To: Design
From: Engineering manager
Subject: 20 t trackless battery transfer cart

Our customers run press shops and heavy assembly halls. They move dies, machine bases and fabrications between bays that have no common crane and no room for rails. They need a low, flat, battery-driven cart that one person walks beside and steers by radio, with a wired handset as a spare. We expect to build 60 a year. It is a mid-priced product.

**Load and travel**
- 20 t, spread or on a base about 1 m square, over the middle of the deck
- 20 m/min; 2 km laden on one charge
- From rest and fully laden, it must turn round in a bay 7.5 m wide

**Size**
- Flat deck of at least 3.6 x 2.0 m, no higher than 670 mm
- No more than 4.5 x 2.5 m overall, with 50 mm of ground clearance
- Empty mass up to 6.5 t. For delivery it hangs from a spreader on four upright 3 t slings, of which perhaps only two carry

**Floor and surroundings**
- Indoor concrete with steps of up to 15 mm; every wheel must stay on the floor, laden or empty
- Dry, dusty halls, up to 40 °C

**Safety**
- It must stop by itself for a person anywhere across its width, at either end, within 0.3 m
- An emergency stop within reach at each end

**Power and service**
- Customers already own 48 V chargers with 80 A plugs
- Charging, switching off and changing a control fuse must be possible with a load on the deck
- The battery is changed by crane

We have cutting, forming, welding, machining and painting in house. For the rest we can call on foundries, forges, moulders, heat treaters, platers, extruders, electronics assemblers and the usual drive and bearing dealers.

**Design reasoning**

I start with the weights. If the empty cart comes to 5.9 t, the floor carries 25.9 t x 9.81 = 254 kN. Rolling drag on concrete I take as 2 %, or 5.1 kN. Cruising is therefore easy. The hard cases are a turn from rest at full load, a compact load on the deck, and a floor that isn't flat.

**Turning round in 7.5 m**

A steered axle is the obvious layout. With a 2,620 mm wheelbase and 45° of lock, the far deck corner swings at √(3.72² + 3.05²) = 4.8 m, which needs a 9.6 m bay. So I drive two fixed wheels separately and let casters follow. Turning about the middle of the drive axle, the far corner swings at √(1.10² + 3.05²) = 3.24 m, a 6.5 m circle.

The casters must then swivel under load. Each is a pair of 350 mm wheels that turn independently, so one can roll forward while the other rolls back. A 200 mm trail helps them round. A slewing ring carries each fork without a kingpin, which keeps the stack low: wheel to 350, fork plate from 360, ring from 390 to 445, spring seat at 480, deck underside at 590 mm.

I estimate 4,400 N m at each drive wheel to start a laden turn. The motor gives 28.6 N m x 94 x 0.85 = 2,285 N m continuously, ample for the 510 N m of cruising. For seconds the 300 A controller raises that to about 6,200 N m, just inside the reducer's 6,500. At 1,500 rpm the 400 mm wheel runs 1,500 / 94 x π x 0.4 = 20 m/min.

**Torque under a low axle**

The axle is 200 mm above the floor, so with 50 mm of clearance nothing round it may exceed 150 mm in radius. That decides for a right-angle planetary reducer, 280 mm across. Hanging the wheel on its output would put about 78 kN on the gearbox bearings. Instead the wheel sits between two spherical roller bearings 362 mm apart, 39 kN each. The shaft sees 39 x 0.18 = 7.0 kN m, or about 71 MPa at its 100 mm diameter, and peak torque shears its 80 mm end at 62 MPa. Both are before the keyways' notch effect, so it is 42CrMo4. The inner bearing locates and the outer floats.

The reducer rides on the shaft and needs no lining up. A 450 mm arm takes its torque, 6,200 / 0.45 = 13.8 kN, through two links on ball joints, which also absorb the frame's welding error. The counterforce bends the shaft by 13.8 x 0.18 = 2.5 kN m at the inner bearing, 35 MPa.

**Four stations on an uneven floor**

A stiff frame on four points can end up standing on two diagonal ones, at 254 / 2 = 127 kN each. A freely pivoting caster beam cures that but leaves a three-legged cart, and a part load near a caster corner falls outside the triangle. So the casters hang on a rocker with ±2° of movement, and a stack of disc springs over each caster holds the deck level, but for 1 mm of play. Drawn up to 4.8 kN at 660 mm from the pivot, a stack of seven resists 4.8 x 0.66 = 3.2 kN m before it yields. A 15 mm step under one caster squeezes it by another 6.5 mm and raises that to about 8 kN m. Lifting the other caster of an empty cart takes about 22 kN x 0.66 = 14.5 kN m, on my estimate of the empty weight there. That holds while the casters trail straight; in a turn on the spot one trails inward, and if that one meets the step, 22 x 0.46 = 10 kN m is enough. This sets the springs: nine discs drawn up to 14 kN would reach 11 kN m, and a caster would lift.

The rocker is a welded S355 box. A laden caster, taken at 55 kN, that trails outward bends it at the pivot by 55 x 0.86 = 47 kN m, about 73 MPa in its two 25 mm webs. At the shallow section beside the slewing ring 55 x 0.41 = 23 kN m gives about 97 MPa, with cover and floor. It turns in bronze bushes on an 80 mm pin.

**Frame and deck**

Two box girders, 200 x 300 mm, run beside the battery. With 20 t at the middle they share 118 kN x 1.05 m = 124 kN m, about 50 MPa each. Their undersides rise 150 mm over the drive units and again toward the rocker. Plates 25 mm thick join them and reach out to a rim of 150 x 75 channel. The deck is 10 mm plate. Under each corner a 60 mm square foot hangs from a plate that is welded to both channels. All this is S235; the pivot beams, drive seats, feet and hatch are S355.

The battery comes out upward, so a hatch lies in the deck and must bear the load too. Six 80 x 25 ribs span 868 mm between ledges. If each rib's 32.7 kN stood at mid-span, the moment would be 7.1 kN m and the stress 147 MPa, with the hatch plate as flange.

Each lifting trunnion has a 45 mm neck. On two slings it takes about 30 kN, at 30 mm if the sling lies against its head: 101 MPa. Round steel saddles in the deck's edge keep the slings off sharp corners.

At 60 carts a year, laser-cut plate and sawn bar welded together need no tooling beyond jigs. Bearing seats are machined after welding. Wheel cores and bearing housings repeat two to four times a cart, enough for sand-casting patterns; that asks for draft, even walls and machining stock. Treads are polyurethane cast onto the cores.

**Battery, controls and people**

Twenty-four gel cells give 48 V and 420 Ah, 20 kWh. Gel needs no watering, which would mean lifting the hatch. Two kilometres take 5.1 kN x 2,000 m = 2.8 kWh at the wheels.

The isolator, 80 A charging socket and all fuses but the battery's own sit in one box behind two flush doors in the right skirt, so a load on the deck doesn't matter. The box has about 1.6 m² of wall; at 5.5 W/m²K it sheds 60 W at 7 K. Its lid has a gasket.

A laser scanner looks out at each end. Set behind the skirt, it would lose the corners. I put its optical axis 5 mm ahead of the skirt, and a steel fork guards the housing. Motor brakes of 40 N m give 2 x 40 x 94 / 0.2 = 37.6 kN, but at 94:1 the two motor rotors act like another 11 t, so the cart slows at 37.6 / 37 = 1.0 m/s². Stopping takes 55 mm plus 100 mm of reaction at 0.3 s.

Battery current runs on 70 mm² cable and copper bars, motor current on 35 mm². Leads are tied to fixed steel, with power apart from signals. Those for the caster end pass over the rocker in a conduit, so none crosses a moving joint.

**Building it**

The frame is welded upside down on its deck, stress relieved and machined; then the shear blocks beside the housings go on. Drive units are built on the bench and lowered in, and the rocker follows with its casters. The control box is lowered in as well; then the cart is turned upright for its battery, and skirts and hatch go on last. For service the control box lid draws straight out through the open doors.

**Check against the brief**

- 20 t: met by calculation in girders and hatch. The drive treads are loaded about a tenth above usual catalogue ratings, which apply to higher speeds; to be tested.
- 20 m/min: reached at the motors' rated speed with nothing to spare; to be tested laden, since the treads flatten a little.
- 2 km: ample on paper; to be tested.
- Turning: 6.5 m circle, met. The starting torque is to be tested, with only 5 % between peak torque and reducer rating.
- Deck 4,000 x 2,200 mm at 600 mm: met, once the hatch's eye bolt is unscrewed for loads that cover it.
- Overall 4,060 mm over the scanner guards and 2,224 mm over the sling saddles: met.
- Ground clearance 60 mm, and 55 mm under the corner feet: met empty, not shown laden. The casters' crowned treads then flatten by about 0.07² / (2 x 0.6) = 4 mm, which leaves the feet at that end some 50 mm, before the frame's own sag. To be measured under 20 t; if it is less, the feet must be shortened.
- Mass: 5.9 t estimated; the first cart must be weighed. The sling limit holds on paper with only 2 % to spare: 22 kN on the casters puts the centre of mass 55 mm toward the drive end, whose two slings share 3.07 t, but no sling can take more than its own side of the cart, 5.9 / 2 = 2.95 t. The control box makes the right side a little heavier, so each side must be weighed before the first lift; above 3 t on either, the battery must travel apart.
- 15 mm steps: missed in one case. All four stations stay down on estimated weights, both running straight (8 kN m against 14.5) and in a turn on the spot (8 against 10); to be tested empty. But a step under one wheel of a twin caster lifts the other wheel. The twins would need rocking axles and new forks: may one wheel lift at a step? Nor is it certain that the laden cart climbs one squarely from rest: each drive wheel needs 78 kN x 0.076 m = 5.9 kN m of its 6.2 at peak, before drag. That is to be tried with 20 t; if it stalls, motors and reducers must be stronger.
- Dust and 40 °C: gasketed box and 7 K rise, and motors to IP54, since IP44 lets dust in; to be tested, also for heat.
- Stop in 0.16 m: met by calculation. Both scanners are to be tested at all four corners.
- Emergency stop at each end: met.
- Radio with a wired spare: receiver, pendant socket and selector key are fitted; the handsets are bought separately.
- Isolator and control fuse under load: met. 48 V charging: to be tested with the customers' plugs and chargers, which need a charging curve for gel cells.
- Battery out by crane: met, after lifting a 150 kg hatch.
- Price: not costed; that must be done before release, to see whether the cart is mid-priced.

Two weak spots could hurt someone. A part load of more than about 2.7 t on a caster-end corner unloads the far drive wheel and the deck leans. On the drive end's edge, 5.9 t x 1.0 m / 0.95 m = 6.2 t tips the cart over its drive axle. So heavy loads belong in the middle. Steel feet under all four corners, 55 mm above the floor and so lower than the skirts, catch it before it tips over. With 10 t on a drive-end corner, one foot takes (10 x 0.95 - 5.9 x 1.0) / 0.88 = 4.1 t, or 40 kN. Even if the end channel bore that alone, 360 mm out from the girder, 40 x 0.36 = 14.4 kN m would give about 130 MPa. The full 20 t on one corner would bend the frame. A lean switch must bar travel; its place and angle are to be worked out. The long sides aren't scanned; there the operator's hold-to-run control is the guard. Safety edges along both sides must stop the cart, and turning speed must suit their give; both are to be worked out. The safety relay has no input free for switch or edges.

Lean switch and safety edges aren't in the model that follows. Both hold up its release, and so do the answer on the twin wheels and the costing.

design.py (build123d, millimetres) builds the pieces and their assembly, and ends with product, the parts list, where each made piece names the folder of its shop programs. Its other words: bodies: what moves as one, the first standing still; joins: how the copies of a body hold; joints: a tree, each at 0 in the pose drawn; stops: copies that meet at the end of a range; couples: gears, screws, belts and cables; followers: pushed along until they touch; rolls: how it runs on the floor; springs: their two ends; order: each copy with the way it comes from, and how far; show: about six seconds of the product at work; along: threaded on before the wire is fixed; carries: the load of its use; yearly: how many are made in a year; spec: the ratings, loads, sizes and flows of such a product; drives: what moves each axis; tools: tool points with their payload; harnesses: wires and cables with their ends, holds and runs, cut to length. Part 1 of 4:

FILE: design.py
"""BWP-20T trackless battery transfer cart: 20 t on a flat deck, two driven wheels, two twin casters on a rocker.
x runs across, y along the deck with the drive end at -y, z up from the floor."""
import math

from build123d import *


# ---------------------------------------------------------------- deck and skirts
DECK_L, DECK_W, DECK_Z, DECK_T, DECK_R = 4000, 2200, 600, 10, 10
UNDER = DECK_Z - DECK_T
LIP, SKIRT_T, CLEARANCE, SEAM = 10, 5, 60, 2
SKIRT_X, SKIRT_Y, SKIRT_TOP = DECK_W / 2 - LIP, DECK_L / 2 - LIP, UNDER - SEAM
SKIRT_H = SKIRT_TOP - CLEARANCE
FRAME_X, FRAME_Y = SKIRT_X - SKIRT_T, SKIRT_Y - SKIRT_T
CORNER_R, CORNER_LEG, CORNER_SCREW = 60, 110, 95
CORNER_LINE = [(-SKIRT_T / 2, -CORNER_LEG), (-SKIRT_T / 2, -SKIRT_T / 2), (-CORNER_LEG, -SKIRT_T / 2)]
POCKET_Y, POCKET_W, POCKET_DEPTH = 1320, 170, 60
TRUNNION = (-20, (45, 45), (80, 57))                      # takes the eye of a 3 t sling; a turned form is (start, (diameter, end), ...) along its axis
SILL_W, SILL_T = 90, 10
GUARD_L, GUARD_D, GUARD_NOTCH = 230, 24, 8
ARCH_W = 200
SLOT_W, SLOT_H, SLOT_TOP, SLOT_X = 100, 160, 390, -840    # scanner windows
PANEL_W, PANEL_Z, PANEL_DEPTH = 150, 470, 38              # window to the operating panel; a stop button stands 7 proud of the skirt, and 3 inside the deck's edge
FLAP_Y, FLAP_W, FLAP_TOP = 150, 620, 486                  # two flush doors in the right skirt uncover the whole control box
HINGE_D, HINGE_L, HINGE_ZS, FLAP_OPEN = 10, 50, (140, 410), (180.4, 180.9)
HINGE_YS, NOTCH_Z = [FLAP_Y + e * (FLAP_W - SEAM / 2) for e in (1, -1)], 400
MAGNET_D, MAGNETS = 20, [(FLAP_Y + y, FLAP_TOP - 20) for y in (-100, -40, 40, 100)]
HATCH_W, HATCH_L, HATCH_Y, HATCH_R, HATCH_GAP = 900, 1000, -150, 25, 4
TOP_SCREW_Z, LOW_SCREW_Z, POST_INSET = 515, 95, 130       # skirt screws
SIDE_POSTS = [POST_INSET - SKIRT_Y, -810, 560, SKIRT_Y - POST_INSET]
SERVICE_POSTS = [*SIDE_POSTS[:2], *(FLAP_Y + e * (FLAP_W + 30) for e in (-1, 1)), SIDE_POSTS[-1]]   # one behind each door's hinges
END_POSTS = [POST_INSET - SKIRT_X, SKIRT_X - POST_INSET]
SIDE_SCREWS = [560 * k for k in range(-2, 3)]
END_SCREWS = [420 * (k - 1.5) for k in range(4)]

# ---------------------------------------------------------------- welded frame
PLATE, SNIPE, CABLE_HOLE, CABLE_Z = 25, 35, 50, 500
BEAM_H, BEAM_W, BEAM_T = 150, 75, 9                       # channel 150 x 75 with an even wall
BEAM_Z, TOE_X, TOE_Y = UNDER - BEAM_H, FRAME_X - BEAM_W, FRAME_Y - BEAM_W
POCKET_IN, POCKET_OUT = POCKET_Y - (POCKET_W + PLATE) / 2, POCKET_Y + (POCKET_W + PLATE) / 2
SIDE_BEAM_L, STUB_Y = 2 * POCKET_IN - PLATE, POCKET_OUT + PLATE / 2
STUB_L, HALF_BEAM_X = SKIRT_Y - CORNER_R - STUB_Y, PANEL_W / 2 + SKIRT_T
LUG_X, SPLICE_Y, SPLICE_L = SKIRT_X - POCKET_DEPTH - PLATE, 845, 980
AXLE_Y, WHEELBASE, PIVOT_GAP, PITCH = -1050, 2620, 440, 420
CASTER_Y = AXLE_Y + WHEELBASE
STATIONS = [POCKET_IN - PITCH * k for k in range(5, -1, -1)]
REAR_Y, DEEP_Y, OUTRIGGER_Y = [-POCKET_IN - PITCH, -POCKET_IN, AXLE_Y, STATIONS[0]], STATIONS[3:5], [AXLE_Y, *STATIONS[:5]]
SHALLOW_Y = [*REAR_Y, 2 * HATCH_Y - DEEP_Y[0], POCKET_IN]
GIRDER_X, GIRDER_W, GIRDER_H, FLANGE_T, WEB_T, WEB_INSET = 570, 200, 300, 16, 16, 15
GIRDER_IN, GIRDER_Z, GIRDER_FRONT = GIRDER_X - GIRDER_W / 2, UNDER - GIRDER_H, CASTER_Y - PIVOT_GAP / 2 - PLATE
GUSSET_L = GIRDER_FRONT - POCKET_IN - PLATE / 2
WEB_IN, WEB_OUT = GIRDER_IN + WEB_INSET, GIRDER_IN + GIRDER_W - WEB_INSET
HAUNCH, HAUNCH_REAR, HAUNCH_FRONT, HAUNCH_R = 30, -810, 1120, 40
SLOPE, BELLY = math.tan(math.radians(HAUNCH)), GIRDER_H - BEAM_H
BELLY_LINE = [(-TOE_Y, BELLY), (HAUNCH_REAR, BELLY), (HAUNCH_REAR + BELLY / SLOPE, 0), (HAUNCH_FRONT, 0), (GIRDER_FRONT - 5, (GIRDER_FRONT - 5 - HAUNCH_FRONT) * SLOPE)]
CHORD_W, RIB_H, RIB_T, RIB_X, OUTER_RIB_X = 80, 140, 25, (-290, -100, 100, 290), 850
POST_W, POST_T, POST_Z = 50, 8, 70
CATCH_Z, CATCH_W, CATCH_AT = 55, 60, 60                   # the feet that catch a tipping cart, placed from the skirts' corner
CATCH_NEAR, CATCH_FAR, CATCH_R = 7, 102, 60               # their plates, from the same corner
LEDGE_W, LEDGE_DROP = 60, 35
LEDGE_Z = UNDER - LEDGE_DROP - PLATE
HATCH_RIB_L, HATCH_RIB_H, HATCH_RIB_Y = 886, 80, [180 * (k - 2.5) for k in range(6)]
BOSS_D, BOSS_L, BOSS_TAP = 40, 40, 24
SEAT_IN, SEAT_L, SEAT_W = 50, 1030, 420
SEAT_X, SEAT_Z = SEAT_IN + SEAT_L / 2, BEAM_Z - PLATE
BLOCK_W, BLOCK_H, BLOCK_L = 30, 20, 80
ARM_W, ARM_T, ARM_L, TIE_PITCH = 40, 8, 130, 25
CONDUIT_D, CONDUIT_T, CONDUIT_L, CONDUIT_Z = 20, 2, 510, 568
HOOD_W, HOOD_Z, BEND_R = 170, 180, 6
RECESS_LINE = [(s * (PANEL_W + SKIRT_T) / 2, h) for s, h in ((-1, UNDER - PANEL_Z), (-1, -SKIRT_T / 2), (1, -SKIRT_T / 2), (1, UNDER - PANEL_Z))]

# ---------------------------------------------------------------- drive units
TRACK, WHEEL_D, WHEEL_W = 1700, 400, 250
AXLE_Z = WHEEL_D / 2
DRIVE_CORE = dict(rim=356, width=WHEEL_W, rim_t=26, web=30, hub=156, hub_l=160)
TREAD_COMPOUND = "cast polyurethane, NDI polyester type (rubber AU of ISO 1629), 93 Shore A"
WHEEL_BORE = (-80, (100, 80))                             # H7 on t6
DRAFT, CAST_R, STOCK = 1.2, 12, 3
BEARING_AT, FLOAT = 180, 2
BEARING = (90, 160, 40)                                   # 22218 spherical roller bearing, packed with grease
SHAFT = (-385, (79.98, -245), (85, -220), (90, -203), (86, -199), (90.02, -160), (105, -95), (120, -80), (100.1, 78), (90.02, 201), (86, 205), (90, 222))
SHAFT_THREADS, SHAFT_NUT = ((-220, -203), (222, 205)), (90, 120, 16)            # M90 x 2 for KM18 locknuts
WHEEL_KEY, HUB_KEY, MOTOR_KEY, BRAKE_KEY = (28, 16, 125, 10), (22, 14, 125, 9), (8, 7, 50, 4), (6, 6, 20, 3.5)   # DIN 6885 A: width, height, length, depth in the shaft
KEY_PLAY = 0.4
SPACER, SPACER_BORE = (80, (120, 95), (105, 162)), (80, (90.2, 162))
CENTRE_H, FOOT_L, FOOT_W, FOOT_T, FOOT_BOLTS = SEAT_Z - AXLE_Z, 320, 90, 35, (270, 46)
HOUSING_D, HOUSING_FACE, HOUSING_WEB, BOLT_SEAT_X = 210, 30, 14, 116
HOUSING_BORE = (-45, (112, -39), (130, -27), (145, -20), (160.04, HOUSING_FACE))   # G7 for the bearing, H8 for the seal
CAP_PCD, CAP_SCREWS, CAP_T = 185, 6, 12
BLIND_CAP, BLIND_CAP_BORE = (-6, (159.9, 0), (206, CAP_T), (160, 23)), (-6, (140, 15))
OPEN_CAP, OPEN_CAP_BORE = (-10, (159.9, 0), (206, CAP_T), (160, 26)), (-10, (140, 13), (89, 16), (105, 26))
# The reducer rides on the wheel shaft, and a linked arm takes its torque: 14 kN at the 6200 N m peak.
REDUCER_X, REDUCER_D, REDUCER_FACE, REDUCER_NOSE, RATIO = 240, 280, 240, 300, 94
REDUCER_SPIGOT, REDUCER_PCD, REDUCER_BOLTS = 200, 245, 12
HUB_D, HUB_L, HUB_AT, SET_SCREW_AT = 130, 138, TRACK / 2 + SHAFT[0] - REDUCER_X, 110
HUB_BORE = (HUB_AT, (80, HUB_AT + HUB_L))                 # hollow output shaft, H7 on g6, with two keys
TORQUE_L, TORQUE_T, EYE_R, LUG_W, LUG_H = 450, 15, 40, 160, 60
EYE_BEARING = (20, 35, 12, 20)                            # GE 20 LO spherical plain bearing: bore, diameter, widths of the outer and inner ring
EYE_BORE, LINK_L, LINK_W, LINK_T = EYE_BEARING[1] - 0.04, BEAM_Z - LUG_H - AXLE_Z, 56, 8
B5_D, B5_SPIGOT, B5_PCD, B5_T = 250, 180, 215, 16         # IEC flange FF215
MOTOR_D, MOTOR_L, MOTOR_SHAFT, TAIL_SHAFT = 184, 340, 28, 20
LEAD_H, LEAD_AT, HALL_AT = 138, 170, 312                  # gland and Hall socket on the terminal box
BRAKE_D, BRAKE_L, BRAKE_PCD = 150, 58, 132

# ---------------------------------------------------------------- rocker and casters
CASTER_X, TRAIL, CASTER_D, CASTER_W, TWIN = 660, 200, 350, 140, 75              # the long trail lets the laden casters swing
CASTER_Z, CROWN_R = CASTER_D / 2, 600                     # laden, the crown flattens and the whole tread bears
CASTER_HUB = CASTER_W - 2 * STOCK
CASTER_CORE = dict(rim=298, width=CASTER_W, rim_t=22, web=28, hub=156, hub_l=CASTER_HUB)
TAPER, CUP_AT, CUP_SEAT = (60, 110, 29.75), 25, 109.96    # 32212 taper roller bearing; P7
CASTER_BORE = (-CASTER_HUB / 2, (CUP_SEAT, -CUP_AT), (98, CUP_AT), (CUP_SEAT, CASTER_HUB / 2))
CONE_AT = CUP_AT + 1.75
CONE_SPACER, CONE_SPACER_BORE = (-CONE_AT, (71, -12), (96, 12), (71, CONE_AT)), (-CONE_AT, (60.1, CONE_AT))   # faced to suit its wheel, for 0.05 to 0.1 of end play
FORK_PLAY = 3                                             # each side of the wheels, for the welding's tolerance
FORK_W, FORK_D, FORK_FLAT, FORK_Z, FORK_HOLE, LEG_TOP, LEG_R = 4 * TWIN + 2 * FORK_PLAY, 420, 160, 360, 120, 190, 80
SLEEVE_L = TWIN - CUP_AT - TAPER[2]
SLEEVE, SLEEVE_BORE = (0, (75, SLEEVE_L)), (0, (60.1, SLEEVE_L))
JOURNAL, LEG_BORE, AXLE_NUT = 74.97, 75.1, (55, 75, 11)   # M55 x 2 for a KM11 locknut
AXLE = (-198, (AXLE_NUT[0], -182), (51, -178), (59.97, 2 * TWIN), (JOURNAL, 197))
AXLE_BUSH, AXLE_BUSH_BORE = (0, (JOURNAL, 34)), (0, (60.1, 34))
KEEPER_L, KEEPER_W, KEEPER_T, KEEPER_BOLTS, KEEPER_BITE = 100, 36, 10, 60, 8    # axle holder after DIN 15058
SLEW_D, SLEW_BORE, SLEW_RACE, SLEW_H, SLEW_STEP, SLEW_OUTER_PCD, SLEW_INNER_PCD, SLEW_BOLTS = 408, 222, 315, 55, 8, 372, 258, 12
FORK_SEAT = PLATE + 5                                     # the raised seat lets the fork turn under the outer ring's bolt heads
SLEW_Z, SLEW_INNER_D = FORK_Z + FORK_SEAT, SLEW_RACE - 2
PILOT_H, PILOT_PLAY = 5, 0.2                              # spigot and recess that centre the slewing ring
PAD_Z, PAD_L, PAD_T, PAD_TAP = SLEW_Z + SLEW_H - PILOT_H, 420, 40, 22
PIVOT_Z, ROCK, ROCKER_TOP, ROCKER_SHOULDER, ROCKER_KEEL, ROCKER_GAP = 390, 2, 552, 534, 260, 300
ROCKER_KNEE, STOP_X, STOP_W, STOP_H, TIE_H = CASTER_X - PAD_L / 2, 815, 50, 50, 60
COVER_L, COVER_Z, FLOOR_Z = 1020, 514, 457
BAY_RIB_W, BAY_RIB_X = 100, [CASTER_X - 190 * k for k in range(4)]
ROCKER_TIP = round(UNDER - STOP_H - (STOP_X + STOP_W / 2) * math.tan(math.radians(ROCK)) - 0.1, 1)
BARREL_D, PIN_D = 130, 80
BARREL, BARREL_BORE = (-193.5, (BARREL_D, 193.5)), (-193.5, (96, -110), (92, 110), (96, 193.5))
BUSH, BUSH_BORE = (-80, (96.1, 0), (124, 6)), (-80, (80.1, 6))                # pressing it in closes the bore to 80
CHEEK_SEAT = 145
CHEEK, CHEEK_BORE = (-20, (180, 0), (CHEEK_SEAT, PLATE)), (-20, (80.1, PLATE))
PIVOT_PIN = (-248, (79.8, 265))
GREASE_AT, NIPPLE = 108, (14, 1.5)
# A stack of disc springs over each caster, drawn up to 4.8 kN, holds the deck level against 3 kN m; it gives way to bumps, and bears 21 kN at the stop.
DISC_D, DISC_BORE, DISC_T, DISC_FREE, DISCS, STACK_H = 160, 82, 4.3, 9.9, 7, 66     # DIN 2093 C 160, one to one in series, greased
PAD_TOP, PLUNGER_Z, PLUNGER_CROWN, PLUNGER_TAP = PAD_Z + PAD_T, PAD_Z + PILOT_H, 600, 34
PLUNGER = (0, (DISC_BORE - 1, PAD_TOP + STACK_H - PLUNGER_Z), (120, UNDER - PLATE - 1 - PLUNGER_Z))
PAD_BORE, RETAINER_D, RETAINER_T = 92, 140, 15
PLUNGER_BUSH, PLUNGER_BUSH_BORE = ((0, (d, PAD_T - PILOT_H)) for d in (PAD_BORE + 0.1, PLUNGER[1][0] + 0.25))
PLUNGER_TRAVEL = PLUNGER_Z - RETAINER_T - SLEW_Z - PILOT_H

# ---------------------------------------------------------------- battery
CELL_W, CELL_L, CELL_H, POLE_X, COLUMNS, ROWS = 198, 137, 350, 50, 4, 6         # IEC 60254-2 series L
TRAY_T, TRAY_H, TRAY_Z, TRAY_EAR = 6, 340, 100, 410
TRAY_W, TRAY_L = COLUMNS * CELL_W + 2, ROWS * CELL_L + 2 * BEND_R
TRAY_LINE = [(s * (TRAY_L + TRAY_T) / 2, h) for s, h in ((-1, TRAY_H), (-1, TRAY_T / 2), (1, TRAY_T / 2), (1, TRAY_H))]
TRAY_FOOT, TRAY_FOOT_T, TRAY_FOOT_L, TRAY_BOLT_X, TRAY_BOLT_AT = 50, 5, 500, 210, 30
BEARER_W, BEARER_T, BEARER_Y = 100, 30, 430
TRAY_BOLT_Y = TRAY_L / 2 + TRAY_T + TRAY_BOLT_AT
GUIDE = [(0, 0), (45, 0), (45, 120), (33, 120), (0, 30)]  # its slope leads the tray to within the play of its bolts
GUIDE_PLAY, GUIDE_X, GUIDE_Y, TRAY_KEY_X = 5, 328, 400, 365   # 10 of play in all, for a tray and a bay that each hold 3
TRAY_HOLE, TRAY_WASHER = 24, (13, 35, 5)                  # the bolts follow that play, under hardened DIN 6340 washers
POLE_Z = TRAY_Z + TRAY_T + CELL_H
BAR_W, BAR_T = 25, 4                                      # 100 mm2 of copper
TERMINAL_BOLTS, WASHER_D, WASHER_T = {"Bar bolt": 25, "Lug bolt": 20}, 19, 2      # M8 at 20 N m; the spring washer keeps the pressure as the copper beds in
PLUG_X, PLUG_Y, PLUG_Z = 320, SHALLOW_Y[4] + 1.5 * PLATE, 350                     # the plug stands upright behind the tray, in the open hatchway

# ---------------------------------------------------------------- control box, with places in it as (y, z) of the cart
BOX_BACK, BOX_D, BOX_Y, BOX_L, BOX_Z, BOX_H, BOX_T, BOX_RIM = 770, 260, FLAP_Y, 1200, 260, 340, 2, 24
BOX_LINE = [(x, s * h) for s, way in ((1, 1), (-1, -1)) for x, h in [(BOX_D - BOX_T / 2, BOX_H / 2 - BOX_RIM), (BOX_D - BOX_T / 2, (BOX_H - BOX_T) / 2), (BOX_T / 2, (BOX_H - BOX_T) / 2)][::way]]
BOX_BOLTS, STRAP_W, STRAP_D, STRAP_T, STRAP_Z = (1100, 240), 50, BOX_BACK - GIRDER_IN - GIRDER_W, 8, 110
BASE_L, BASE_H, BASE_T = 1160, 286, 10
BASE_X, LID_X = BOX_BACK + BOX_T + BASE_T, BOX_BACK + BOX_D
LID_T, LID_PITCH, LID_SCREW_H, END_RIM = 3, 185, BOX_H - 30, 18
BOW_L, BOW_H, BOW_D, BOW_AT = 120, 38, 8, 350             # the lid's handles
GASKET_T, GASKET_SET = 3, 2.5                             # free, and as the lid's screws squeeze it
STUD_H = 80                                               # every power terminal ends this far above the mounting plate
CONTROLLERS, CONTROLLER_SCREWS = [(-215, 187), (-215, 333)], (174, 114)
PHASES, B_MINUS, B_PLUS, CONTROL_SOCKET, HALL_SOCKET = [(-62, 36), (-62, 0), (-62, -36)], (22, -36), (62, 36), (-20, 30), (-20, -30)
CONTACTOR, CONTACTOR_STUDS, CONTACTOR_SCREWS = (-58, 355), [(-22, 14), (22, 14)], [(-20, -42), (20, 42)]
ISOLATOR, ISOLATOR_STUDS, ISOLATOR_SCREWS = (-6, 215), [(-50, 0), (50, 0)], [(20, -38), (-20, 38)]   # the battery's lead lands on its first stud
SHROUD_SCREWS = [(ISOLATOR_STUDS[0][0], s * 24) for s in (1, -1)]
MAIN_FUSE, CHARGE_FUSE, CONTROL_FUSE, FUSE_STUDS, FUSE_SCREWS = (44, 339), (118, 215), (140, 369), [(-30, 0), (30, 0)], [(0, -25), (0, 25)]
INSULATORS = [(-85, 151), (-45, 151)]
BOARD, BOARD_L, BOARD_W, BOARD_T, STANDOFF_H = (410, 185), 260, 110, 1.6, 12
BOARD_HOLES = [(x, y) for x in (-124, 0, 124) for y in (-49, 49)]
FUSE_HOLDERS, HOLDER_HOLE = [(-67, 12 * k) for k in (1, 0, 2, -1)], 2.7           # F1 to F4, for IEC 60127 cartridges 5 x 20
RAIL, RAIL_L, RAIL_SCREWS = (420, 345), 420, [(-200, 0), (-55, 0), (200, 0)]    # EN 60715 top hat 35 x 7.5
MODULES = {"Converter": (262, 56), "Safety relay": (340, 90), "PLC": (457, 130), "Radio receiver": (570, 80)}   # place along the rail, width
MODULE_H, MODULE_D = 90, 75
GLANDS = {"right motor": (870, 187), "left motor": (870, 333), "supply": (935, 200), "rear": (920, 125), "panel": (985, 125), "front": (900, 160)}   # (x, z)
BUTTON_HOLE = 22.5                                        # IEC 60947-5-1
ROUND_HOLE, CHARGE_AT, CHARGE_H, CHARGE_W = 52.5, (215, 285), 233, 76           # the charging socket stands on a bracket and looks through the lid
CHARGE_LINE = [(SKIRT_T / 2, -90), (SKIRT_T / 2, -50), (CHARGE_H - SKIRT_T / 2, -50), (CHARGE_H - SKIRT_T / 2, 40)]
CHARGE_SCREWS = [(-22, -77), (22, -77)]
CONTROLS = {"Stop button": ((42, 502), BUTTON_HOLE), "Key switch": ((14, 566), BUTTON_HOLE), "Reset button": ((54, 566), BUTTON_HOLE), "Aerial": ((-61, 484), 10.5),
            "Battery gauge": ((-40, 556), ROUND_HOLE), "Ready lamp": ((6, 530), BUTTON_HOLE), "Pendant socket": ((-28, 496), BUTTON_HOLE)}   # (x, z) on the operating panel, hole
SOCKETS = {                                               # the interface board's sockets: place on it, poles, nets from pin 1 on; - is a free pin
    "J1": ((-112, -14), 2, "B48 GND"),
    "J2": ((-108, 36), 4, "K48 GND +24V GND"),
    "J3": ((-100, 8), 14, "K48 CANH CANL ENABLE - GND COIL K48 CANH CANL ENABLE"),
    "J4": ((-72, 38), 22, "LOGIC GND GUARD S11 S21 S12 S22 RADIO1 RADIO2 PEND1 PEND2 BY_PEND STOP_R1 STOP_R2 STOP_F1 STOP_F2 FWD REV RESET PILOT MIRROR"),
    "J5": ((45, 38), 18, "LOGIC GND FWD REV LEFT RIGHT SPEED SLOW_R SLOW_F BY_PEND READY OUT_R OUT_L OUT_A CANH CANL ENABLE"),
    "J6": ((96, 38), 12, "BY_RADIO GND FWD REV LEFT RIGHT SPEED S11 RADIO1 S21 RADIO2"),
    "J7": ((-32, 10), 16, "B48 K48 LOGIC BY_RADIO BY_PEND S11 LOOP1 S21 LOOP2 LOGIC RESET K48 GND READY GND"),
    "J8": ((-50, -40), 20, "BRAKE_R GND BRAKE_L GND ALARM GND FIELD GND SLOW_R STOP_R1 STOP_R2"),
    "J9": ((108, -28), 10, "FIELD GND SLOW_F STOP_F1 STOP_F2 LOOP1 S12 LOOP2 S22"),
    "J10": ((-120, 22), 2, "LOGIC PILOT"),
    "J11": ((14, 14), 24, "PENDANT P_FWD P_REV P_LEFT P_RIGHT P_SPEED S11 PEND1 S21 PEND2"),
    "J12": ((-38, 38), 6, "COIL ENABLE SAFE"),
    "J13": ((-112, -34), 4, "S11 MIRROR"),
}
BOX_MOUNTS = [(930, 170, 1), (930, 20, 1), *[(GLANDS[name][0], y, -1) for name in ("rear", "panel") for y in (200, -30, -260)]]   # x, y, roof or floor
HANDLE_D, HANDLE_HOLE, HANDLE_GRIP = 62, 70, 1.5          # the lid's grommets are so much tighter than what they seal
PLUG_HOLE, SCANNER_LEAD = 24, (-48, 400)
SCANNER_W, SCANNER_Z, SCANNER_SCREWS, SCANNER_SOCKET = 60, 246, [(-20, 62), (20, 62)], (36, 10, 62)
OPTICS_H, OPTICS_PROUD = 38, 5                            # the optics' axis stands ahead of the skirt, so that the beam sweeps the whole end
SCANNER_Y, SCANNER_BLOCK, SCANNER_BLOCK_H = SKIRT_Y + OPTICS_PROUD - SCANNER_W / 2, 33, 25
PRONG_W, PRONG_T, PRONG_GAP, PRONG_LEAD, PRONG_R = 12, 10, 2, 5, 5              # the prongs of a guard reach past each scanner's front
PRONG_Z, TAB_W, TAB_PLAY = SCANNER_Z + OPTICS_H + PRONG_T / 2, 40, 0.2
ALARM_Z, BUTTON_Z, BUTTON_PASS, BUTTON_Y = 360, TOP_SCREW_Z, 80, SKIRT_Y - PANEL_DEPTH
BRACKET_Y, BRACKET_W, BRACKET_BOLTS = SCANNER_Y - SCANNER_BLOCK - SKIRT_T, 160, [(x, 35) for x in (-65, 65)]
BRACKET_LINE = [(55, -SKIRT_T / 2), (SKIRT_T / 2, -SKIRT_T / 2), (SKIRT_T / 2, HOOD_Z - BEAM_Z)]
HOOD_D = FRAME_Y - BRACKET_Y - SKIRT_T / 2
HOOD_LINE = [(HOOD_W / 2, 0), (HOOD_W / 2, HOOD_D), (-HOOD_W / 2, HOOD_D), (-HOOD_W / 2, 0)]

# ---------------------------------------------------------------- ISO metric screws
COARSE = {3: 0.5, 4: 0.7, 5: 0.8, 6: 1, 8: 1.25, 10: 1.5, 12: 1.75, 16: 2, 20: 2.5}
CLEAR = {3: 3.2, 4: 4.5, 5: 5.5, 6: 6.6, 8: 9, 10: 11, 12: 13.5, 16: 17.5, 20: 22}
HEAD = {3: 5.5, 4: 7, 5: 8.5, 6: 10, 8: 13, 10: 16, 12: 18, 16: 24, 20: 30}


# ================================================================ patterns and features
def grid(dx, dy):
    return [(i * dx / 2, j * dy / 2) for i in (-1, 1) for j in (-1, 1)]


def circle(pcd, count, start=0):
    return [(pcd / 2 * math.cos(a), pcd / 2 * math.sin(a)) for a in (math.radians(start + 360 * k / count) for k in range(count))]


def about(centres, points):
    return [(x + u, y + v) for x, y in centres for u, v in points]


def on_box(points):
    return about([(-BOX_Y, -BOX_Z)], points)


def rod(d, start, end, at=((0, 0),), plane=Plane.XY, mode=Mode.ADD):
    """Round bosses at points of a plane, between two heights above it."""
    with Locations(*[plane.location * Pos(x, y, (start + end) / 2) for x, y in at]):
        Cylinder(d / 2, abs(end - start), mode=mode)


def holes(d, start, end, at=((0, 0),), plane=Plane.XY):
    rod(d, start, end, at, plane, Mode.SUBTRACT)


def blind_tap(d, start, end):
    """A thread on the axis, drilled three pitches deeper."""
    holes(d, start, end)
    holes(round(d - COARSE[d], 1), start, end + math.copysign(3 * COARSE[d], end - start))


def pad(w, h, start, end, at=((0, 0),), mode=Mode.ADD):
    """Rectangular pads or pockets between two heights."""
    with Locations(*[(x, y, (start + end) / 2) for x, y in at]):
        Box(w, h, abs(end - start), mode=mode)


def outline(points, plane=Plane.XY, rounds=()):
    """A closed sketch; rounds are (index of a corner, radius)."""
    with BuildSketch(plane) as sketch:
        with BuildLine():
            Polyline(*points, close=True)
        make_face()
        for index, radius in rounds:
            fillet(sketch.vertices().sort_by_distance(points[index])[0], radius)
    return sketch.sketch


def contour(form, bore=False, lead=1):
    """(radius, z) along a turned form, with a lead-in chamfer on every outer edge."""
    z, steps, sign, points = form[0], form[1:], -1 if bore else 1, []
    for k, (d, end) in enumerate(steps):
        before, after = (not 0 <= n < len(steps) or sign * (d - steps[n][0]) > 0 for n in (k - 1, k + 1))
        points += [(d / 2 - sign * lead, z), (d / 2, z + lead)] if before else [(d / 2, z)]
        points += [(d / 2, end - lead), (d / 2 - sign * lead, end)] if after else [(d / 2, end)]
        z = end
    return points


def turned(form, bore=None):
    """Half section of a turned piece; a bore that ends early is blind."""
    start, end = form[0], form[-1][1]
    inside = contour(bore, True) if bore else [(0, start), (0, end)]
    if bore and bore[-1][1] < end:
        inside = inside[:-2] + [(bore[-1][0] / 2, bore[-1][1]), (0, bore[-1][1]), (0, end)]
    return outline(contour(form) + inside[::-1], Plane.XZ)


def beside(line, distance):
    """The line that runs parallel on the left."""
    ways = [(Vector(b) - Vector(a)).normalized() for a, b in zip(line, line[1:])]
    mitres = [(u + v) * (distance / (1 + u.dot(v))) for u, v in zip([ways[0], *ways], [*ways, ways[-1]])]
    return [(x - m.Y, y + m.X) for (x, y), m in zip(line, mitres)]


def folded(line, t, radius):
    """Section of a plate that is bent along a centre line."""
    rounds = []
    for k in range(1, len(line) - 1):
        left = (Vector(line[k]) - Vector(line[k - 1])).cross(Vector(line[k + 1]) - Vector(line[k])).Z > 0
        rounds += [(k, radius + t * (not left)), (-1 - k, radius + t * left)]
    return outline(beside(line, t / 2) + beside(line, -t / 2)[::-1], rounds=rounds)


def bored(d, start, end):
    """A seat on the axis, with a lead-in at each end."""
    revolve(outline(contour((start, (d, end)), True) + [(0, end), (0, start)], Plane.XZ), mode=Mode.SUBTRACT)


def keyseat(key, d, z, side=1):
    """A round-ended keyway in the +y side of a shaft, or in the other."""
    with BuildSketch(Plane.ZX.offset(side * (d / 2 - key[3]))) as seat:
        with Locations((z, 0)):
            SlotOverall(key[2], key[0])
    extrude(seat.sketch, side * key[1], mode=Mode.SUBTRACT)


def keyway_top(key, d):
    return d / 2 + key[1] - key[3] + KEY_PLAY


def keyway(key, d, start, end):
    pad(key[0], keyway_top(key, d), start, end, [(0, keyway_top(key, d) / 2)], Mode.SUBTRACT)


def channel_section():
    h, w, t = BEAM_H / 2, BEAM_W, BEAM_T
    return outline([(-h, 0), (h, 0), (h, w), (h - t, w), (h - t, t), (t - h, t), (t - h, w), (-h, w)])


def angle_section(w, t):
    return outline([(0, 0), (w, 0), (w, t), (t, t), (t, w), (0, w)])


UP, DOWN, RIGHT, LEFT, FORE, AFT = (0, 0, 1), (0, 0, -1), (1, 0, 0), (-1, 0, 0), (0, 1, 0), (0, -1, 0)
SIDES = (1, -1)

# Hole patterns that two pieces share
STUB_TAPS = [(SKIRT_Y - inset - STUB_Y, 0) for inset in (POST_INSET, CORNER_SCREW)]
SIDE_TAPS = [(y, 0) for y in SIDE_SCREWS]
END_TAPS = [(x, 0) for x in (CORNER_SCREW - SKIRT_X, END_POSTS[0], *END_SCREWS, END_POSTS[1], SKIRT_X - CORNER_SCREW)]
HALF_TAPS = [(x - HALF_BEAM_X, 0) for x, _ in END_TAPS if x > 0]
POST_TAP = [(LOW_SCREW_Z - POST_Z, POST_W / 2)]
SIDE_HOLES, SERVICE_HOLES = ([(y, TOP_SCREW_Z) for y in (posts[0], *SIDE_SCREWS, posts[-1])] + [(y, LOW_SCREW_Z) for y in posts] for posts in (SIDE_POSTS, SERVICE_POSTS))
MAGNET_HOLE, MAGNET_HOLES = MAGNET_D + 0.25, [(y, TOP_SCREW_Z - z) for y, z in MAGNETS]
END_HOLES = [(x, TOP_SCREW_Z) for x in (*END_POSTS, *END_SCREWS)] + [(x, LOW_SCREW_Z) for x in END_POSTS]
HOUSING_TAPS = about([(TRACK / 2 + s * BEARING_AT, 0) for s in SIDES], grid(*FOOT_BOLTS[::-1]))
SEAT_TAPS, SEAT_CLAMPS = about([(-SEAT_X, 0)], HOUSING_TAPS), about([(-SEAT_L / 3, 0)], grid(260, 280))
CAP_HOLES, REDUCER_HOLES = circle(CAP_PCD, CAP_SCREWS), circle(REDUCER_PCD, REDUCER_BOLTS, 15)
B5_HOLES, BRAKE_HOLES = circle(B5_PCD, 4, 45), circle(BRAKE_PCD, 3, 30)
OUTER_HOLES, INNER_HOLES = circle(SLEW_OUTER_PCD, SLEW_BOLTS, 15), circle(SLEW_INNER_PCD, SLEW_BOLTS, 15)
WEB_HOLE, WEB_HOLES, CLAMP_HOLES = 9, circle(235, 6), about([(0, 140)], grid(85, 36))        # they hold the castings down for machining
FORK_CLAMPS, PAD_CLAMPS = circle(170, 6), grid(370, 380) + grid(280, 380)                    # and these the plates
ARM_CLAMPS, END_CLAMPS = [(70 + 90 * k, 0) for k in range(3)], grid(200, 60)                  # and these the torque arm and the end beam
KEEPER_HOLES = [(s * KEEPER_BOLTS / 2, 0) for s in SIDES]
AXLE_KEEPER, PIN_KEEPER = (d / 2 - KEEPER_BITE + KEEPER_W / 2 for d in (SLEEVE[1][0], PIN_D))
LEG_TAPS = about([(0, AXLE_KEEPER)], KEEPER_HOLES)
CHEEK_TAPS = about([(0, -PIN_KEEPER)], KEEPER_HOLES)
BEARER_TAPS = [(s * TRAY_BOLT_X, TRAY_BOLT_Y - BEARER_Y) for s in SIDES]
TRAY_BOLTS = about([(0, HATCH_Y)], grid(2 * TRAY_BOLT_X, 2 * TRAY_BOLT_Y))
SOCKET_SCREWS = [(-15, -60), (15, -60)]
BRACKET_TAPS = [(FRAME_Y - BRACKET_Y - y, x) for x, y in BRACKET_BOLTS]
RIM_NUTS = [(k * LID_PITCH, s * LID_SCREW_H / 2) for k in range(-3, 4) for s in SIDES]
FUSES = [CHARGE_FUSE, CONTROL_FUSE]
MAIN_STUDS, MAIN_SCREWS = (about([MAIN_FUSE], [(-v, u) for u, v in points]) for points in (FUSE_STUDS, FUSE_SCREWS))   # the main fuse stands upright
GEAR_SCREWS = about([CONTACTOR], CONTACTOR_SCREWS) + about([ISOLATOR], ISOLATOR_SCREWS) + MAIN_SCREWS + about(FUSES, FUSE_SCREWS) + about([CHARGE_AT], CHARGE_SCREWS)
BASE_TAPS = {8: INSULATORS, 6: about(CONTROLLERS, grid(*CONTROLLER_SCREWS)), 5: GEAR_SCREWS + about([RAIL], RAIL_SCREWS), 3: about([BOARD], BOARD_HOLES)}
MINUS_STUDS = about(CONTROLLERS[::-1], [B_MINUS]) + INSULATORS
PLUS_STUDS = about(CONTROLLERS, [B_PLUS]) + about([CONTACTOR], CONTACTOR_STUDS[:1])
SWITCHED_STUDS = about([CONTACTOR], CONTACTOR_STUDS[1:]) + MAIN_STUDS[1:] + about([CONTROL_FUSE], FUSE_STUDS[:1])
FEED_STUDS = about([ISOLATOR], ISOLATOR_STUDS[1:]) + about([CHARGE_FUSE], FUSE_STUDS[:1]) + MAIN_STUDS[:1]
LUG_STUDS = about([ISOLATOR], ISOLATOR_STUDS[:1]) + about(FUSES, FUSE_STUDS[1:]) + about(CONTROLLERS, PHASES)
GLAND_SIZES = {"power": (40, 25), "supply": (50, 31), "rear": (40, 19), "panel": (32, 21), "front": (25, 13)}   # thread, circle round the holes of its insert

RING_NUTS = {f"Ring nut M{d}": d for d in (10, 22, 25, 32, 40, 50, 52)}
SCREWS = {                                                # all but those of lid and shroud go in with medium thread lock
    "Side screw": ("ISO7380", 8, 16), "End screw": ("ISO7380", 8, 16), "Lid screw": ("ISO7380", 6, 16),
    "Bracket screw": ("ISO4762", 8, 16), "Scanner screw": ("ISO4762", 5, 45),
    "Cap screw": ("ISO4762", 10, 30), "Housing bolt": ("ISO4762", 20, 55), "Reducer bolt": ("ISO4762", 12, 35), "Link bolt": ("ISO4762", 20, 65), "Set screw": ("ISO4026", 12, 20),
    "Motor bolt": ("ISO4762", 12, 35), "Brake screw": ("ISO4762", 8, 70), "Fork bolt": ("ISO4017", 16, 55), "Pad bolt": ("ISO4017", 16, 65), "Plunger bolt": ("ISO4017", 16, 45),
    "Keeper bolt": ("ISO4017", 12, 30), "Tray bolt": ("ISO4762", 12, 30), "Socket screw": ("ISO4762", 6, 45), "Shroud screw": ("ISO4762", 4, 10),
    "Box bolt": ("ISO4762", 8, 20), "Controller screw": ("ISO4762", 6, 16), "Switchgear screw": ("ISO4762", 5, 12), "Rail screw": ("ISO4762", 5, 8),
    "Board screw": ("ISO4762", 3, 8),
}


# ================================================================ deck and skirts
def make_deck():
    with BuildPart() as deck:
        with BuildSketch():
            RectangleRounded(DECK_W, DECK_L, DECK_R)
            with Locations((0, HATCH_Y)):
                RectangleRounded(HATCH_W, HATCH_L, HATCH_R, mode=Mode.SUBTRACT)
            with GridLocations(DECK_W, 2 * POCKET_Y, 2, 2):
                RectangleRounded(2 * GUARD_NOTCH, GUARD_L + 2 * SEAM, SEAM, mode=Mode.SUBTRACT)
        extrude(amount=DECK_T)
    return deck.part


def make_hatch():
    with BuildPart() as hatch:
        with BuildSketch():
            RectangleRounded(HATCH_W - 2 * HATCH_GAP, HATCH_L - 2 * HATCH_GAP, HATCH_R - HATCH_GAP)
        extrude(amount=DECK_T)
        holes(BOSS_D + 0.2, 0, DECK_T)
    return hatch.part


def make_hatch_rib():
    """Its stepped ends stand on the ledges."""
    step = WEB_IN - LEDGE_W - 12
    half = [(step, -HATCH_RIB_H), (step, -LEDGE_DROP), (HATCH_RIB_L / 2, -LEDGE_DROP), (HATCH_RIB_L / 2, 0)]
    with BuildPart() as rib:
        extrude(outline(half + [(-x, z) for x, z in half[::-1]], rounds=[(1, 8), (6, 8)]), PLATE, UP)
    return rib.part


def make_hatch_boss():
    """Blind, so that nothing runs onto the cells while the eye bolt is out."""
    with BuildPart() as boss:
        rod(BOSS_D, 0, BOSS_L)
        blind_tap(12, BOSS_L, BOSS_L - BOSS_TAP)
    return boss.part


def make_side_skirt(screws=SIDE_HOLES):
    with BuildPart() as skirt:
        with BuildSketch():
            with Locations((0, CLEARANCE + SKIRT_H / 2)):
                Rectangle(2 * (SKIRT_Y - CORNER_LEG - SEAM), SKIRT_H)
            with Locations((-POCKET_Y, UNDER), (POCKET_Y, UNDER)):
                RectangleRounded(POCKET_W + 2 * SEAM, 2 * (BEAM_H + SEAM), 3, mode=Mode.SUBTRACT)
                RectangleRounded(GUARD_L + 2 * SEAM, 2 * (GUARD_D - DECK_T + SEAM), 3, mode=Mode.SUBTRACT)
            with Locations((AXLE_Y, 0)):
                SlotCenterToCenter(2 * AXLE_Z, ARCH_W, rotation=90, mode=Mode.SUBTRACT)
        extrude(amount=SKIRT_T)
        holes(CLEAR[8], 0, SKIRT_T, screws)
    return skirt.part


def make_service_skirt():
    with BuildPart() as skirt:
        add(make_side_skirt(SERVICE_HOLES))
        with BuildSketch():
            with Locations((FLAP_Y, 0)):
                RectangleRounded(2 * FLAP_W, 2 * FLAP_TOP, 3 + SEAM)
        extrude(amount=SKIRT_T, mode=Mode.SUBTRACT)
    return skirt.part


def make_flap():
    """A door on upright hinges, so that its weight doesn't move it. It shuts on two magnets in the side beam, and folds back flat against the skirt."""
    with BuildPart() as flap:
        with BuildSketch():
            with Locations((SEAM / 2, CLEARANCE)):
                RectangleRounded(FLAP_W - 1.5 * SEAM, FLAP_TOP - SEAM - CLEARANCE, 3, align=(Align.MIN, Align.MIN))
            with Locations((0, NOTCH_Z)):
                RectangleRounded(50, 70, 12, mode=Mode.SUBTRACT)
        extrude(amount=SKIRT_T)
    return flap.part


def end_skirt_face(slot_x):
    with BuildSketch() as face:
        with Locations((0, CLEARANCE + SKIRT_H / 2)):
            Rectangle(2 * (SKIRT_X - CORNER_LEG - SEAM), SKIRT_H)
        with Locations((slot_x, SLOT_TOP - SLOT_H + SLOT_W / 2)):
            Circle(SLOT_W / 2, mode=Mode.SUBTRACT)
            Rectangle(SLOT_W, SLOT_H - SLOT_W / 2, align=(Align.CENTER, Align.MIN), mode=Mode.SUBTRACT)
    return face.sketch


def make_drive_end_skirt():
    with BuildPart() as skirt:
        extrude(end_skirt_face(SLOT_X), SKIRT_T)
        with BuildSketch():
            with Locations((0, UNDER)):
                RectangleRounded(PANEL_W, 2 * (UNDER - PANEL_Z), 5)
        extrude(amount=SKIRT_T, mode=Mode.SUBTRACT)
        holes(CLEAR[8], 0, SKIRT_T, END_HOLES)
    return skirt.part


def make_caster_end_skirt():
    with BuildPart() as skirt:
        extrude(end_skirt_face(0), SKIRT_T)
        holes(BUTTON_PASS, 0, SKIRT_T, [(0, BUTTON_Z)])                         # emergency stop
        holes(CLEAR[8], 0, SKIRT_T, END_HOLES)
    return skirt.part


def make_corner_cover():
    with BuildPart() as cover:
        extrude(folded(CORNER_LINE, SKIRT_T, CORNER_R - SKIRT_T), SKIRT_H, UP)
        holes(CLEAR[8], -SKIRT_T, 0, [(-CORNER_SCREW, TOP_SCREW_Z - CLEARANCE)], Plane.YZ)
        holes(CLEAR[8], -SKIRT_T, 0, [(TOP_SCREW_Z - CLEARANCE, -CORNER_SCREW)], Plane.ZX)
    return cover.part


def make_edge_guard():
    """A round steel saddle, let into the deck's edge and flush with its top: the sling bends over R12 and touches no corner."""
    with BuildPart() as guard:
        rod(GUARD_D, -GUARD_L / 2, GUARD_L / 2)
        pad(GUARD_D, GUARD_D, -GUARD_L / 2, GUARD_L / 2, [(-GUARD_NOTCH - GUARD_D / 2, 0)], Mode.SUBTRACT)
    return guard.part


# ================================================================ frame
def make_girder_top():
    with BuildPart() as flange:
        pad(GIRDER_W, FLANGE_T, -TOE_Y, GIRDER_FRONT)
    return flange.part


def make_girder_belly():
    """The bottom flange rises over the drive seat and clear of the casters' sweep."""
    with BuildPart() as flange:
        extrude(folded(BELLY_LINE, FLANGE_T, HAUNCH_R), GIRDER_W / 2, both=True)
    return flange.part


def make_girder_web():
    edge, top = beside(BELLY_LINE, FLANGE_T / 2), GIRDER_H - 1.5 * FLANGE_T
    corners = [*edge, (GIRDER_FRONT, edge[-1][1]), (GIRDER_FRONT, top), (-TOE_Y, top)]
    with BuildPart() as web:
        extrude(outline(corners, rounds=[(1, HAUNCH_R + FLANGE_T), (2, HAUNCH_R), (3, HAUNCH_R)]), WEB_T, UP)
    return web.part


def make_diaphragm():
    with BuildPart() as diaphragm:
        pad(WEB_OUT - WEB_IN - 2 * WEB_T, GIRDER_H - 2 * FLANGE_T, 0, WEB_T)
        chamfer(diaphragm.edges().filter_by(Axis.Z), 15)
    return diaphragm.part


def cross_plate(height):
    """Sniped at the corners to clear the girders' flanges and seams."""
    with BuildPart() as plate:
        pad(2 * WEB_IN, height, 0, PLATE, [(0, -height / 2)])
        chamfer(plate.edges().filter_by(Axis.Z), SNIPE)
        holes(CABLE_HOLE, 0, PLATE, [(0, CABLE_Z - UNDER)])
    return plate.part


def make_cross_member():
    return cross_plate(BEAM_H)


def make_deep_cross_member():
    return cross_plate(GIRDER_H - FLANGE_T)


def make_cross_chord():
    with BuildPart() as chord:
        pad(CHORD_W, FLANGE_T, -GIRDER_IN, GIRDER_IN)
    return chord.part


def make_outrigger():
    length = FRAME_X - BEAM_T - WEB_OUT
    with BuildPart() as outrigger:
        pad(length, BEAM_H, 0, PLATE, [(length / 2, 0)])
        chamfer(outrigger.edges().filter_by(Axis.Z).group_by(Axis.X)[0], SNIPE)
        pad(2 * (BEAM_W - BEAM_T + 1), 2 * (BEAM_T + 1), 0, PLATE, [(length, s * BEAM_H / 2) for s in SIDES], Mode.SUBTRACT)
    return outrigger.part


def make_pocket_wall():
    length = FRAME_X - WEB_OUT
    with BuildPart() as wall:
        pad(length, BEAM_H, 0, PLATE, [(length / 2, 0)])
        chamfer(wall.edges().filter_by(Axis.Z).group_by(Axis.X)[0], SNIPE)
    return wall.part


def make_pocket_end():
    """Closes a front pocket beside the rocker."""
    with BuildPart() as wall:
        pad(FRAME_X - LUG_X, PLATE, 0, BEAM_H)
    return wall.part


def make_lifting_lug():
    """The pocket's back wall, which carries the trunnion."""
    height = BEAM_H - SILL_T
    with BuildPart() as lug:
        pad(POCKET_W, height, 0, PLATE, [(0, -height / 2)])
        holes(TRUNNION[1][0] + 0.4, 0, PLATE, [(0, TOP_SCREW_Z - UNDER)])
    return lug.part


def make_trunnion():
    with BuildPart() as trunnion:
        revolve(turned(TRUNNION))
    return trunnion.part


def make_splice_bar():
    """Carries the side channels' bottom flange on under the front pocket, to the outer pivot beam."""
    with BuildPart() as bar:
        pad(BEAM_W - 5, PLATE, 0, SPLICE_L)
    return bar.part


def make_pocket_sill():
    with BuildPart() as sill:
        pad(SILL_W, SILL_T, -POCKET_W / 2, POCKET_W / 2)
    return sill.part


def pivot_plate(end):
    half = [(130, -120), (330, -10), (700, -10), (TOE_X - 30, BEAM_Z - PIVOT_Z), (end, BEAM_Z - PIVOT_Z), (end, UNDER - PIVOT_Z)]
    with BuildPart() as beam:
        extrude(outline(half + [(-x, z) for x, z in half[::-1]]), PLATE, UP)
        holes(CHEEK_SEAT + 0.2, 0, PLATE)
        holes(CONDUIT_D + 0.2, 0, PLATE, [(0, CONDUIT_Z - PIVOT_Z)])
    return beam.part


def make_pivot_beam():
    return pivot_plate(LUG_X)


def make_outer_pivot_beam():
    """Its ends reach into the side channels."""
    with BuildPart() as beam:
        add(pivot_plate(FRAME_X))
        pad(2 * (BEAM_W + 1), 2 * (BEAM_T + 1), 0, PLATE, about([(0, TOP_SCREW_Z - PIVOT_Z)], grid(2 * FRAME_X, BEAM_H)), Mode.SUBTRACT)
        pad(2 * BEAM_T, BEAM_H, 0, PLATE, [(s * FRAME_X, TOP_SCREW_Z - PIVOT_Z) for s in SIDES], Mode.SUBTRACT)
    return beam.part

def channel(start, end, taps):
    with BuildPart() as beam:
        extrude(Pos(0, 0, start) * channel_section(), end - start, UP)
        holes(8, 0, BEAM_T, taps, Plane.ZX)
    return beam.part


def make_side_beam():
    with BuildPart() as beam:
        add(channel(-SIDE_BEAM_L / 2, SIDE_BEAM_L / 2, SIDE_TAPS))
        holes(MAGNET_HOLE, 0, BEAM_T, MAGNET_HOLES, Plane.ZX)
    return beam.part


def make_corner_beam():
    return channel(0, STUB_L, STUB_TAPS)


def make_half_beam():
    return channel(0, TOE_X - HALF_BEAM_X, HALF_TAPS)


def make_end_beam():
    with BuildPart() as beam:
        add(channel(-TOE_X, TOE_X, END_TAPS))
        holes(8, -BEAM_H / 2, BEAM_T - BEAM_H / 2, BRACKET_TAPS, Plane.YZ)
        holes(BUTTON_PASS, 0, BEAM_T, [(0, BUTTON_Z - TOP_SCREW_Z)], Plane.ZX)
        holes(WEB_HOLE, 0, BEAM_T, END_CLAMPS, Plane.ZX)
    return beam.part


def make_deck_rib():
    with BuildPart() as rib:
        pad(RIB_T, RIB_H, 0, PITCH - PLATE)
    return rib.part


def make_gusset():
    """Braces the inner pivot beam against the last cross member."""
    with BuildPart() as gusset:
        pad(PLATE, BEAM_H, 0, GUSSET_L)
    return gusset.part


def make_skirt_post():
    with BuildPart() as post:
        extrude(angle_section(POST_W, POST_T), BEAM_Z - POST_Z, UP)
        holes(8, 0, POST_T, POST_TAP, Plane.ZX)
    return post.part


def make_foot_plate():
    """Drawn about the skirts' corner; it takes the foot's thrust to the webs of both channels."""
    near, far = -CATCH_NEAR, -CATCH_FAR
    with BuildPart() as plate:
        extrude(outline([(far, far), (near, far), (near, near), (far, near)], rounds=[(2, CATCH_R)]), PLATE, UP)
    return plate.part


def make_corner_foot():
    """Lands before the skirts do, if a load far off the middle tips the cart."""
    with BuildPart() as foot:
        pad(CATCH_W, CATCH_W, 0, BEAM_Z - PLATE - CATCH_Z)
    return foot.part


def make_side_ledge():
    with BuildPart() as ledge:
        pad(LEDGE_W, PLATE, -HATCH_L / 2, HATCH_L / 2)
    return ledge.part


def make_drive_seat():
    """Both seats are faced in one plane on the finished frame; then the shear blocks go on, and the threads are cut."""
    with BuildPart() as seat:
        pad(SEAT_L, SEAT_W, 0, PLATE)
        fillet(seat.edges().filter_by(Axis.Z), 10)
        holes(20, 0, PLATE, SEAT_TAPS)
        holes(WEB_HOLE, 0, PLATE, SEAT_CLAMPS)
    return seat.part


def make_shear_block():
    with BuildPart() as block:
        pad(BLOCK_W, BLOCK_H, -BLOCK_L / 2, BLOCK_L / 2)
    return block.part


def make_rocker_stop():
    """Spans both pivot beams, over the caster."""
    with BuildPart() as stop:
        pad(STOP_W, STOP_H, -PIVOT_GAP / 2, PIVOT_GAP / 2)
    return stop.part


def make_bay_rib():
    """Carries the deck from one pivot beam to the other; the outermost ones take the plungers."""
    with BuildPart() as rib:
        pad(BAY_RIB_W, PLATE, -PIVOT_GAP / 2, PIVOT_GAP / 2)
    return rib.part


def make_cheek():
    with BuildPart() as cheek:
        revolve(turned(CHEEK, CHEEK_BORE))
        holes(12, CHEEK[0], PLATE, CHEEK_TAPS)
    return cheek.part


def make_cable_arm():
    """Slotted for cable ties."""
    with BuildPart() as arm:
        with BuildSketch():
            RectangleRounded(ARM_W, ARM_L, 3)
            with GridLocations(0, TIE_PITCH, 1, 4):
                SlotOverall(16, ARM_T, mode=Mode.SUBTRACT)
        extrude(amount=ARM_T)
    return arm.part


def make_conduit():
    """Takes the caster end's scanner and stop cables over the rocker."""
    with BuildPart() as conduit:
        rod(CONDUIT_D, -CONDUIT_L / 2, CONDUIT_L / 2)
        holes(CONDUIT_D - 2 * CONDUIT_T, -CONDUIT_L / 2, CONDUIT_L / 2)
    return conduit.part


def make_panel_recess():
    with BuildPart() as recess:
        extrude(folded(RECESS_LINE, SKIRT_T, BEND_R), BEAM_W, UP)
    return recess.part


def make_operating_panel():
    with BuildPart() as panel:
        pad(PANEL_W, UNDER - PANEL_Z, 0, SKIRT_T, [(0, (UNDER + PANEL_Z) / 2)])
        fillet(panel.edges().filter_by(Axis.Z).group_by(Axis.Y)[0], BEND_R + 1)
        for place, d in CONTROLS.values():
            holes(d, 0, SKIRT_T, [place])
    return panel.part


def make_button_plate():
    """Carries the caster end's stop button, sunk in the end beam."""
    with BuildPart() as plate:
        pad(BUTTON_PASS + 10, BEAM_H - 2 * BEAM_T, 0, SKIRT_T)
        holes(BUTTON_HOLE, 0, SKIRT_T)
    return plate.part


def make_scanner_block():
    with BuildPart() as block:
        pad(SCANNER_W, SCANNER_BLOCK_H, 0, SCANNER_BLOCK, [(0, SCANNER_SCREWS[0][1])])
        holes(CLEAR[5], 0, SCANNER_BLOCK, SCANNER_SCREWS)
    return block.part


def make_scanner_guard():
    """A fork beside the scanner's housing, above its optics. Its tab is welded into the hood or bracket from behind, so that knocks pass the scanner by."""
    back, tip, throat = -SCANNER_BLOCK, SCANNER_W + PRONG_LEAD, -PRONG_R
    inner = SCANNER_W / 2 + PRONG_GAP
    half = [(TAB_W / 2, back - SKIRT_T), (TAB_W / 2, back), (inner + PRONG_W, back), (inner + PRONG_W, tip), (inner, tip), (inner, throat)]
    with BuildPart() as guard:
        extrude(outline(half + [(-x, y) for x, y in half[::-1]], rounds=[(k, PRONG_R) for k in range(3, 9)]), PRONG_T, UP)
    return guard.part


def make_scanner_bracket():
    drop = SCANNER_Z - BEAM_Z
    with BuildPart() as bracket:
        extrude(folded(BRACKET_LINE, SKIRT_T, BEND_R), BRACKET_W / 2, both=True)
        holes(CLEAR[8], -SKIRT_T, 0, BRACKET_BOLTS, Plane.ZX)
        holes(CLEAR[5], 0, SKIRT_T, [(drop + z, x) for x, z in SCANNER_SCREWS], Plane.YZ)
        holes(24, 0, SKIRT_T, [(PIVOT_Z - BEAM_Z, 0)], Plane.YZ)                # way to the pivot's grease nipple
        with Locations((SKIRT_T / 2, PRONG_Z - BEAM_Z)):
            Box(SKIRT_T, PRONG_T + TAB_PLAY, TAB_W + TAB_PLAY, mode=Mode.SUBTRACT)
    return bracket.part


def make_scanner_hood():
    with BuildPart() as hood:
        extrude(folded(HOOD_LINE, SKIRT_T, BEND_R), BEAM_Z - HOOD_Z, UP)
        for d, places in ((CLEAR[5], about([(0, SCANNER_Z)], SCANNER_SCREWS)), (BUTTON_HOLE, [(0, ALARM_Z)]), (PLUG_HOLE, [SCANNER_LEAD])):
            holes(d, HOOD_D - SKIRT_T, HOOD_D + SKIRT_T, [(z - HOOD_Z, x) for x, z in places], Plane.ZX)
        with Locations((0, HOOD_D, PRONG_Z - HOOD_Z)):
            Box(TAB_W + TAB_PLAY, SKIRT_T, PRONG_T + TAB_PLAY, mode=Mode.SUBTRACT)
    return hood.part


# ================================================================ wheels and drive
def rim_edge(core):
    return core["rim"] / 2 - core["width"] / 2 * math.tan(math.radians(DRAFT))


def core_section(core, inside, stock=0):
    """Hub, web and rim of a cast wheel core, parted in the middle. The rim is blasted and left as cast"""
    rim_in, hub, web = rim_edge(core) - core["rim_t"], core["hub"] / 2, core["web"] / 2
    half = [(hub, core["hub_l"] / 2 + stock), (hub + 4, web), (rim_in - 5, web), (rim_in, core["width"] / 2), (rim_edge(core), core["width"] / 2)]
    points = half + [(core["rim"] / 2, 0)] + [(r, -z) for r, z in half[::-1]] + inside
    return outline(points, Plane.XZ, [(k, CAST_R) for k in (1, 2, 8, 9)])


def tread(core, d, crown=None):
    """Cast polyurethane, bonded to the core's rim."""
    w, edge = core["width"] / 2, rim_edge(core)
    shoulder = d / 2 - crown + math.sqrt(crown ** 2 - w ** 2) if crown else d / 2
    with BuildPart() as tyre:
        with BuildSketch(Plane.XZ) as section:
            with BuildLine():
                Polyline((shoulder, w), (edge, w), (core["rim"] / 2, 0), (edge, -w), (shoulder, -w))
                if crown:
                    ThreePointArc((shoulder, -w), (d / 2, 0), (shoulder, w))
                else:
                    Line((shoulder, -w), (shoulder, w))
            make_face()
            fillet(section.vertices().group_by(Axis.X)[-1], 8)
        revolve()
    return tyre.part


def make_drive_core():
    with BuildPart() as core:
        revolve(core_section(DRIVE_CORE, contour(WHEEL_BORE, True)))
        keyway(WHEEL_KEY, WHEEL_BORE[1][0], WHEEL_BORE[0], WHEEL_BORE[1][1])
        holes(WEB_HOLE, -DRIVE_CORE["web"], DRIVE_CORE["web"], WEB_HOLES)
    return core.part


def make_drive_tread():
    return tread(DRIVE_CORE, WHEEL_D)


def make_drive_shaft():
    with BuildPart() as shaft:
        revolve(turned(SHAFT))
        keyseat(WHEEL_KEY, WHEEL_BORE[1][0], 0)
        for side in SIDES:
            keyseat(HUB_KEY, HUB_BORE[1][0], SHAFT[0] + HUB_L / 2, side)
    return shaft.part


def make_wheel_spacer():
    with BuildPart() as spacer:
        revolve(turned(SPACER, SPACER_BORE))
    return spacer.part


def housing_half(way, boss, rib):
    """Boss, foot, two ribs and web on one side of the parting."""
    root = CENTRE_H - FOOT_T / 2
    with BuildPart() as half:
        with BuildSketch():
            Circle(HOUSING_D / 2)
        extrude(amount=way * boss, taper=DRAFT)
        with BuildSketch():
            with Locations((0, root)):
                RectangleRounded(FOOT_L + 2 * STOCK, FOOT_T + 2 * STOCK, 4)
        extrude(amount=way * FOOT_W / 2, taper=DRAFT)
        with BuildSketch():
            with Locations((-85, 0), (85, 0)):
                Rectangle(24, root, align=(Align.CENTER, Align.MIN))
        extrude(amount=way * rib, taper=2)
        fillet([edge for edge in half.edges(Select.NEW) if abs(edge.center().Z) > 1], 6)
        with BuildSketch():
            Rectangle(HOUSING_D - 30, root, align=(Align.CENTER, Align.MIN))
        extrude(amount=way * HOUSING_WEB)
        fillet([edge for face in half.faces().filter_by(Axis.Z) if abs(abs(face.center().Z) - HOUSING_WEB) < 0.01 for edge in face.edges()], 5)
    return half.part
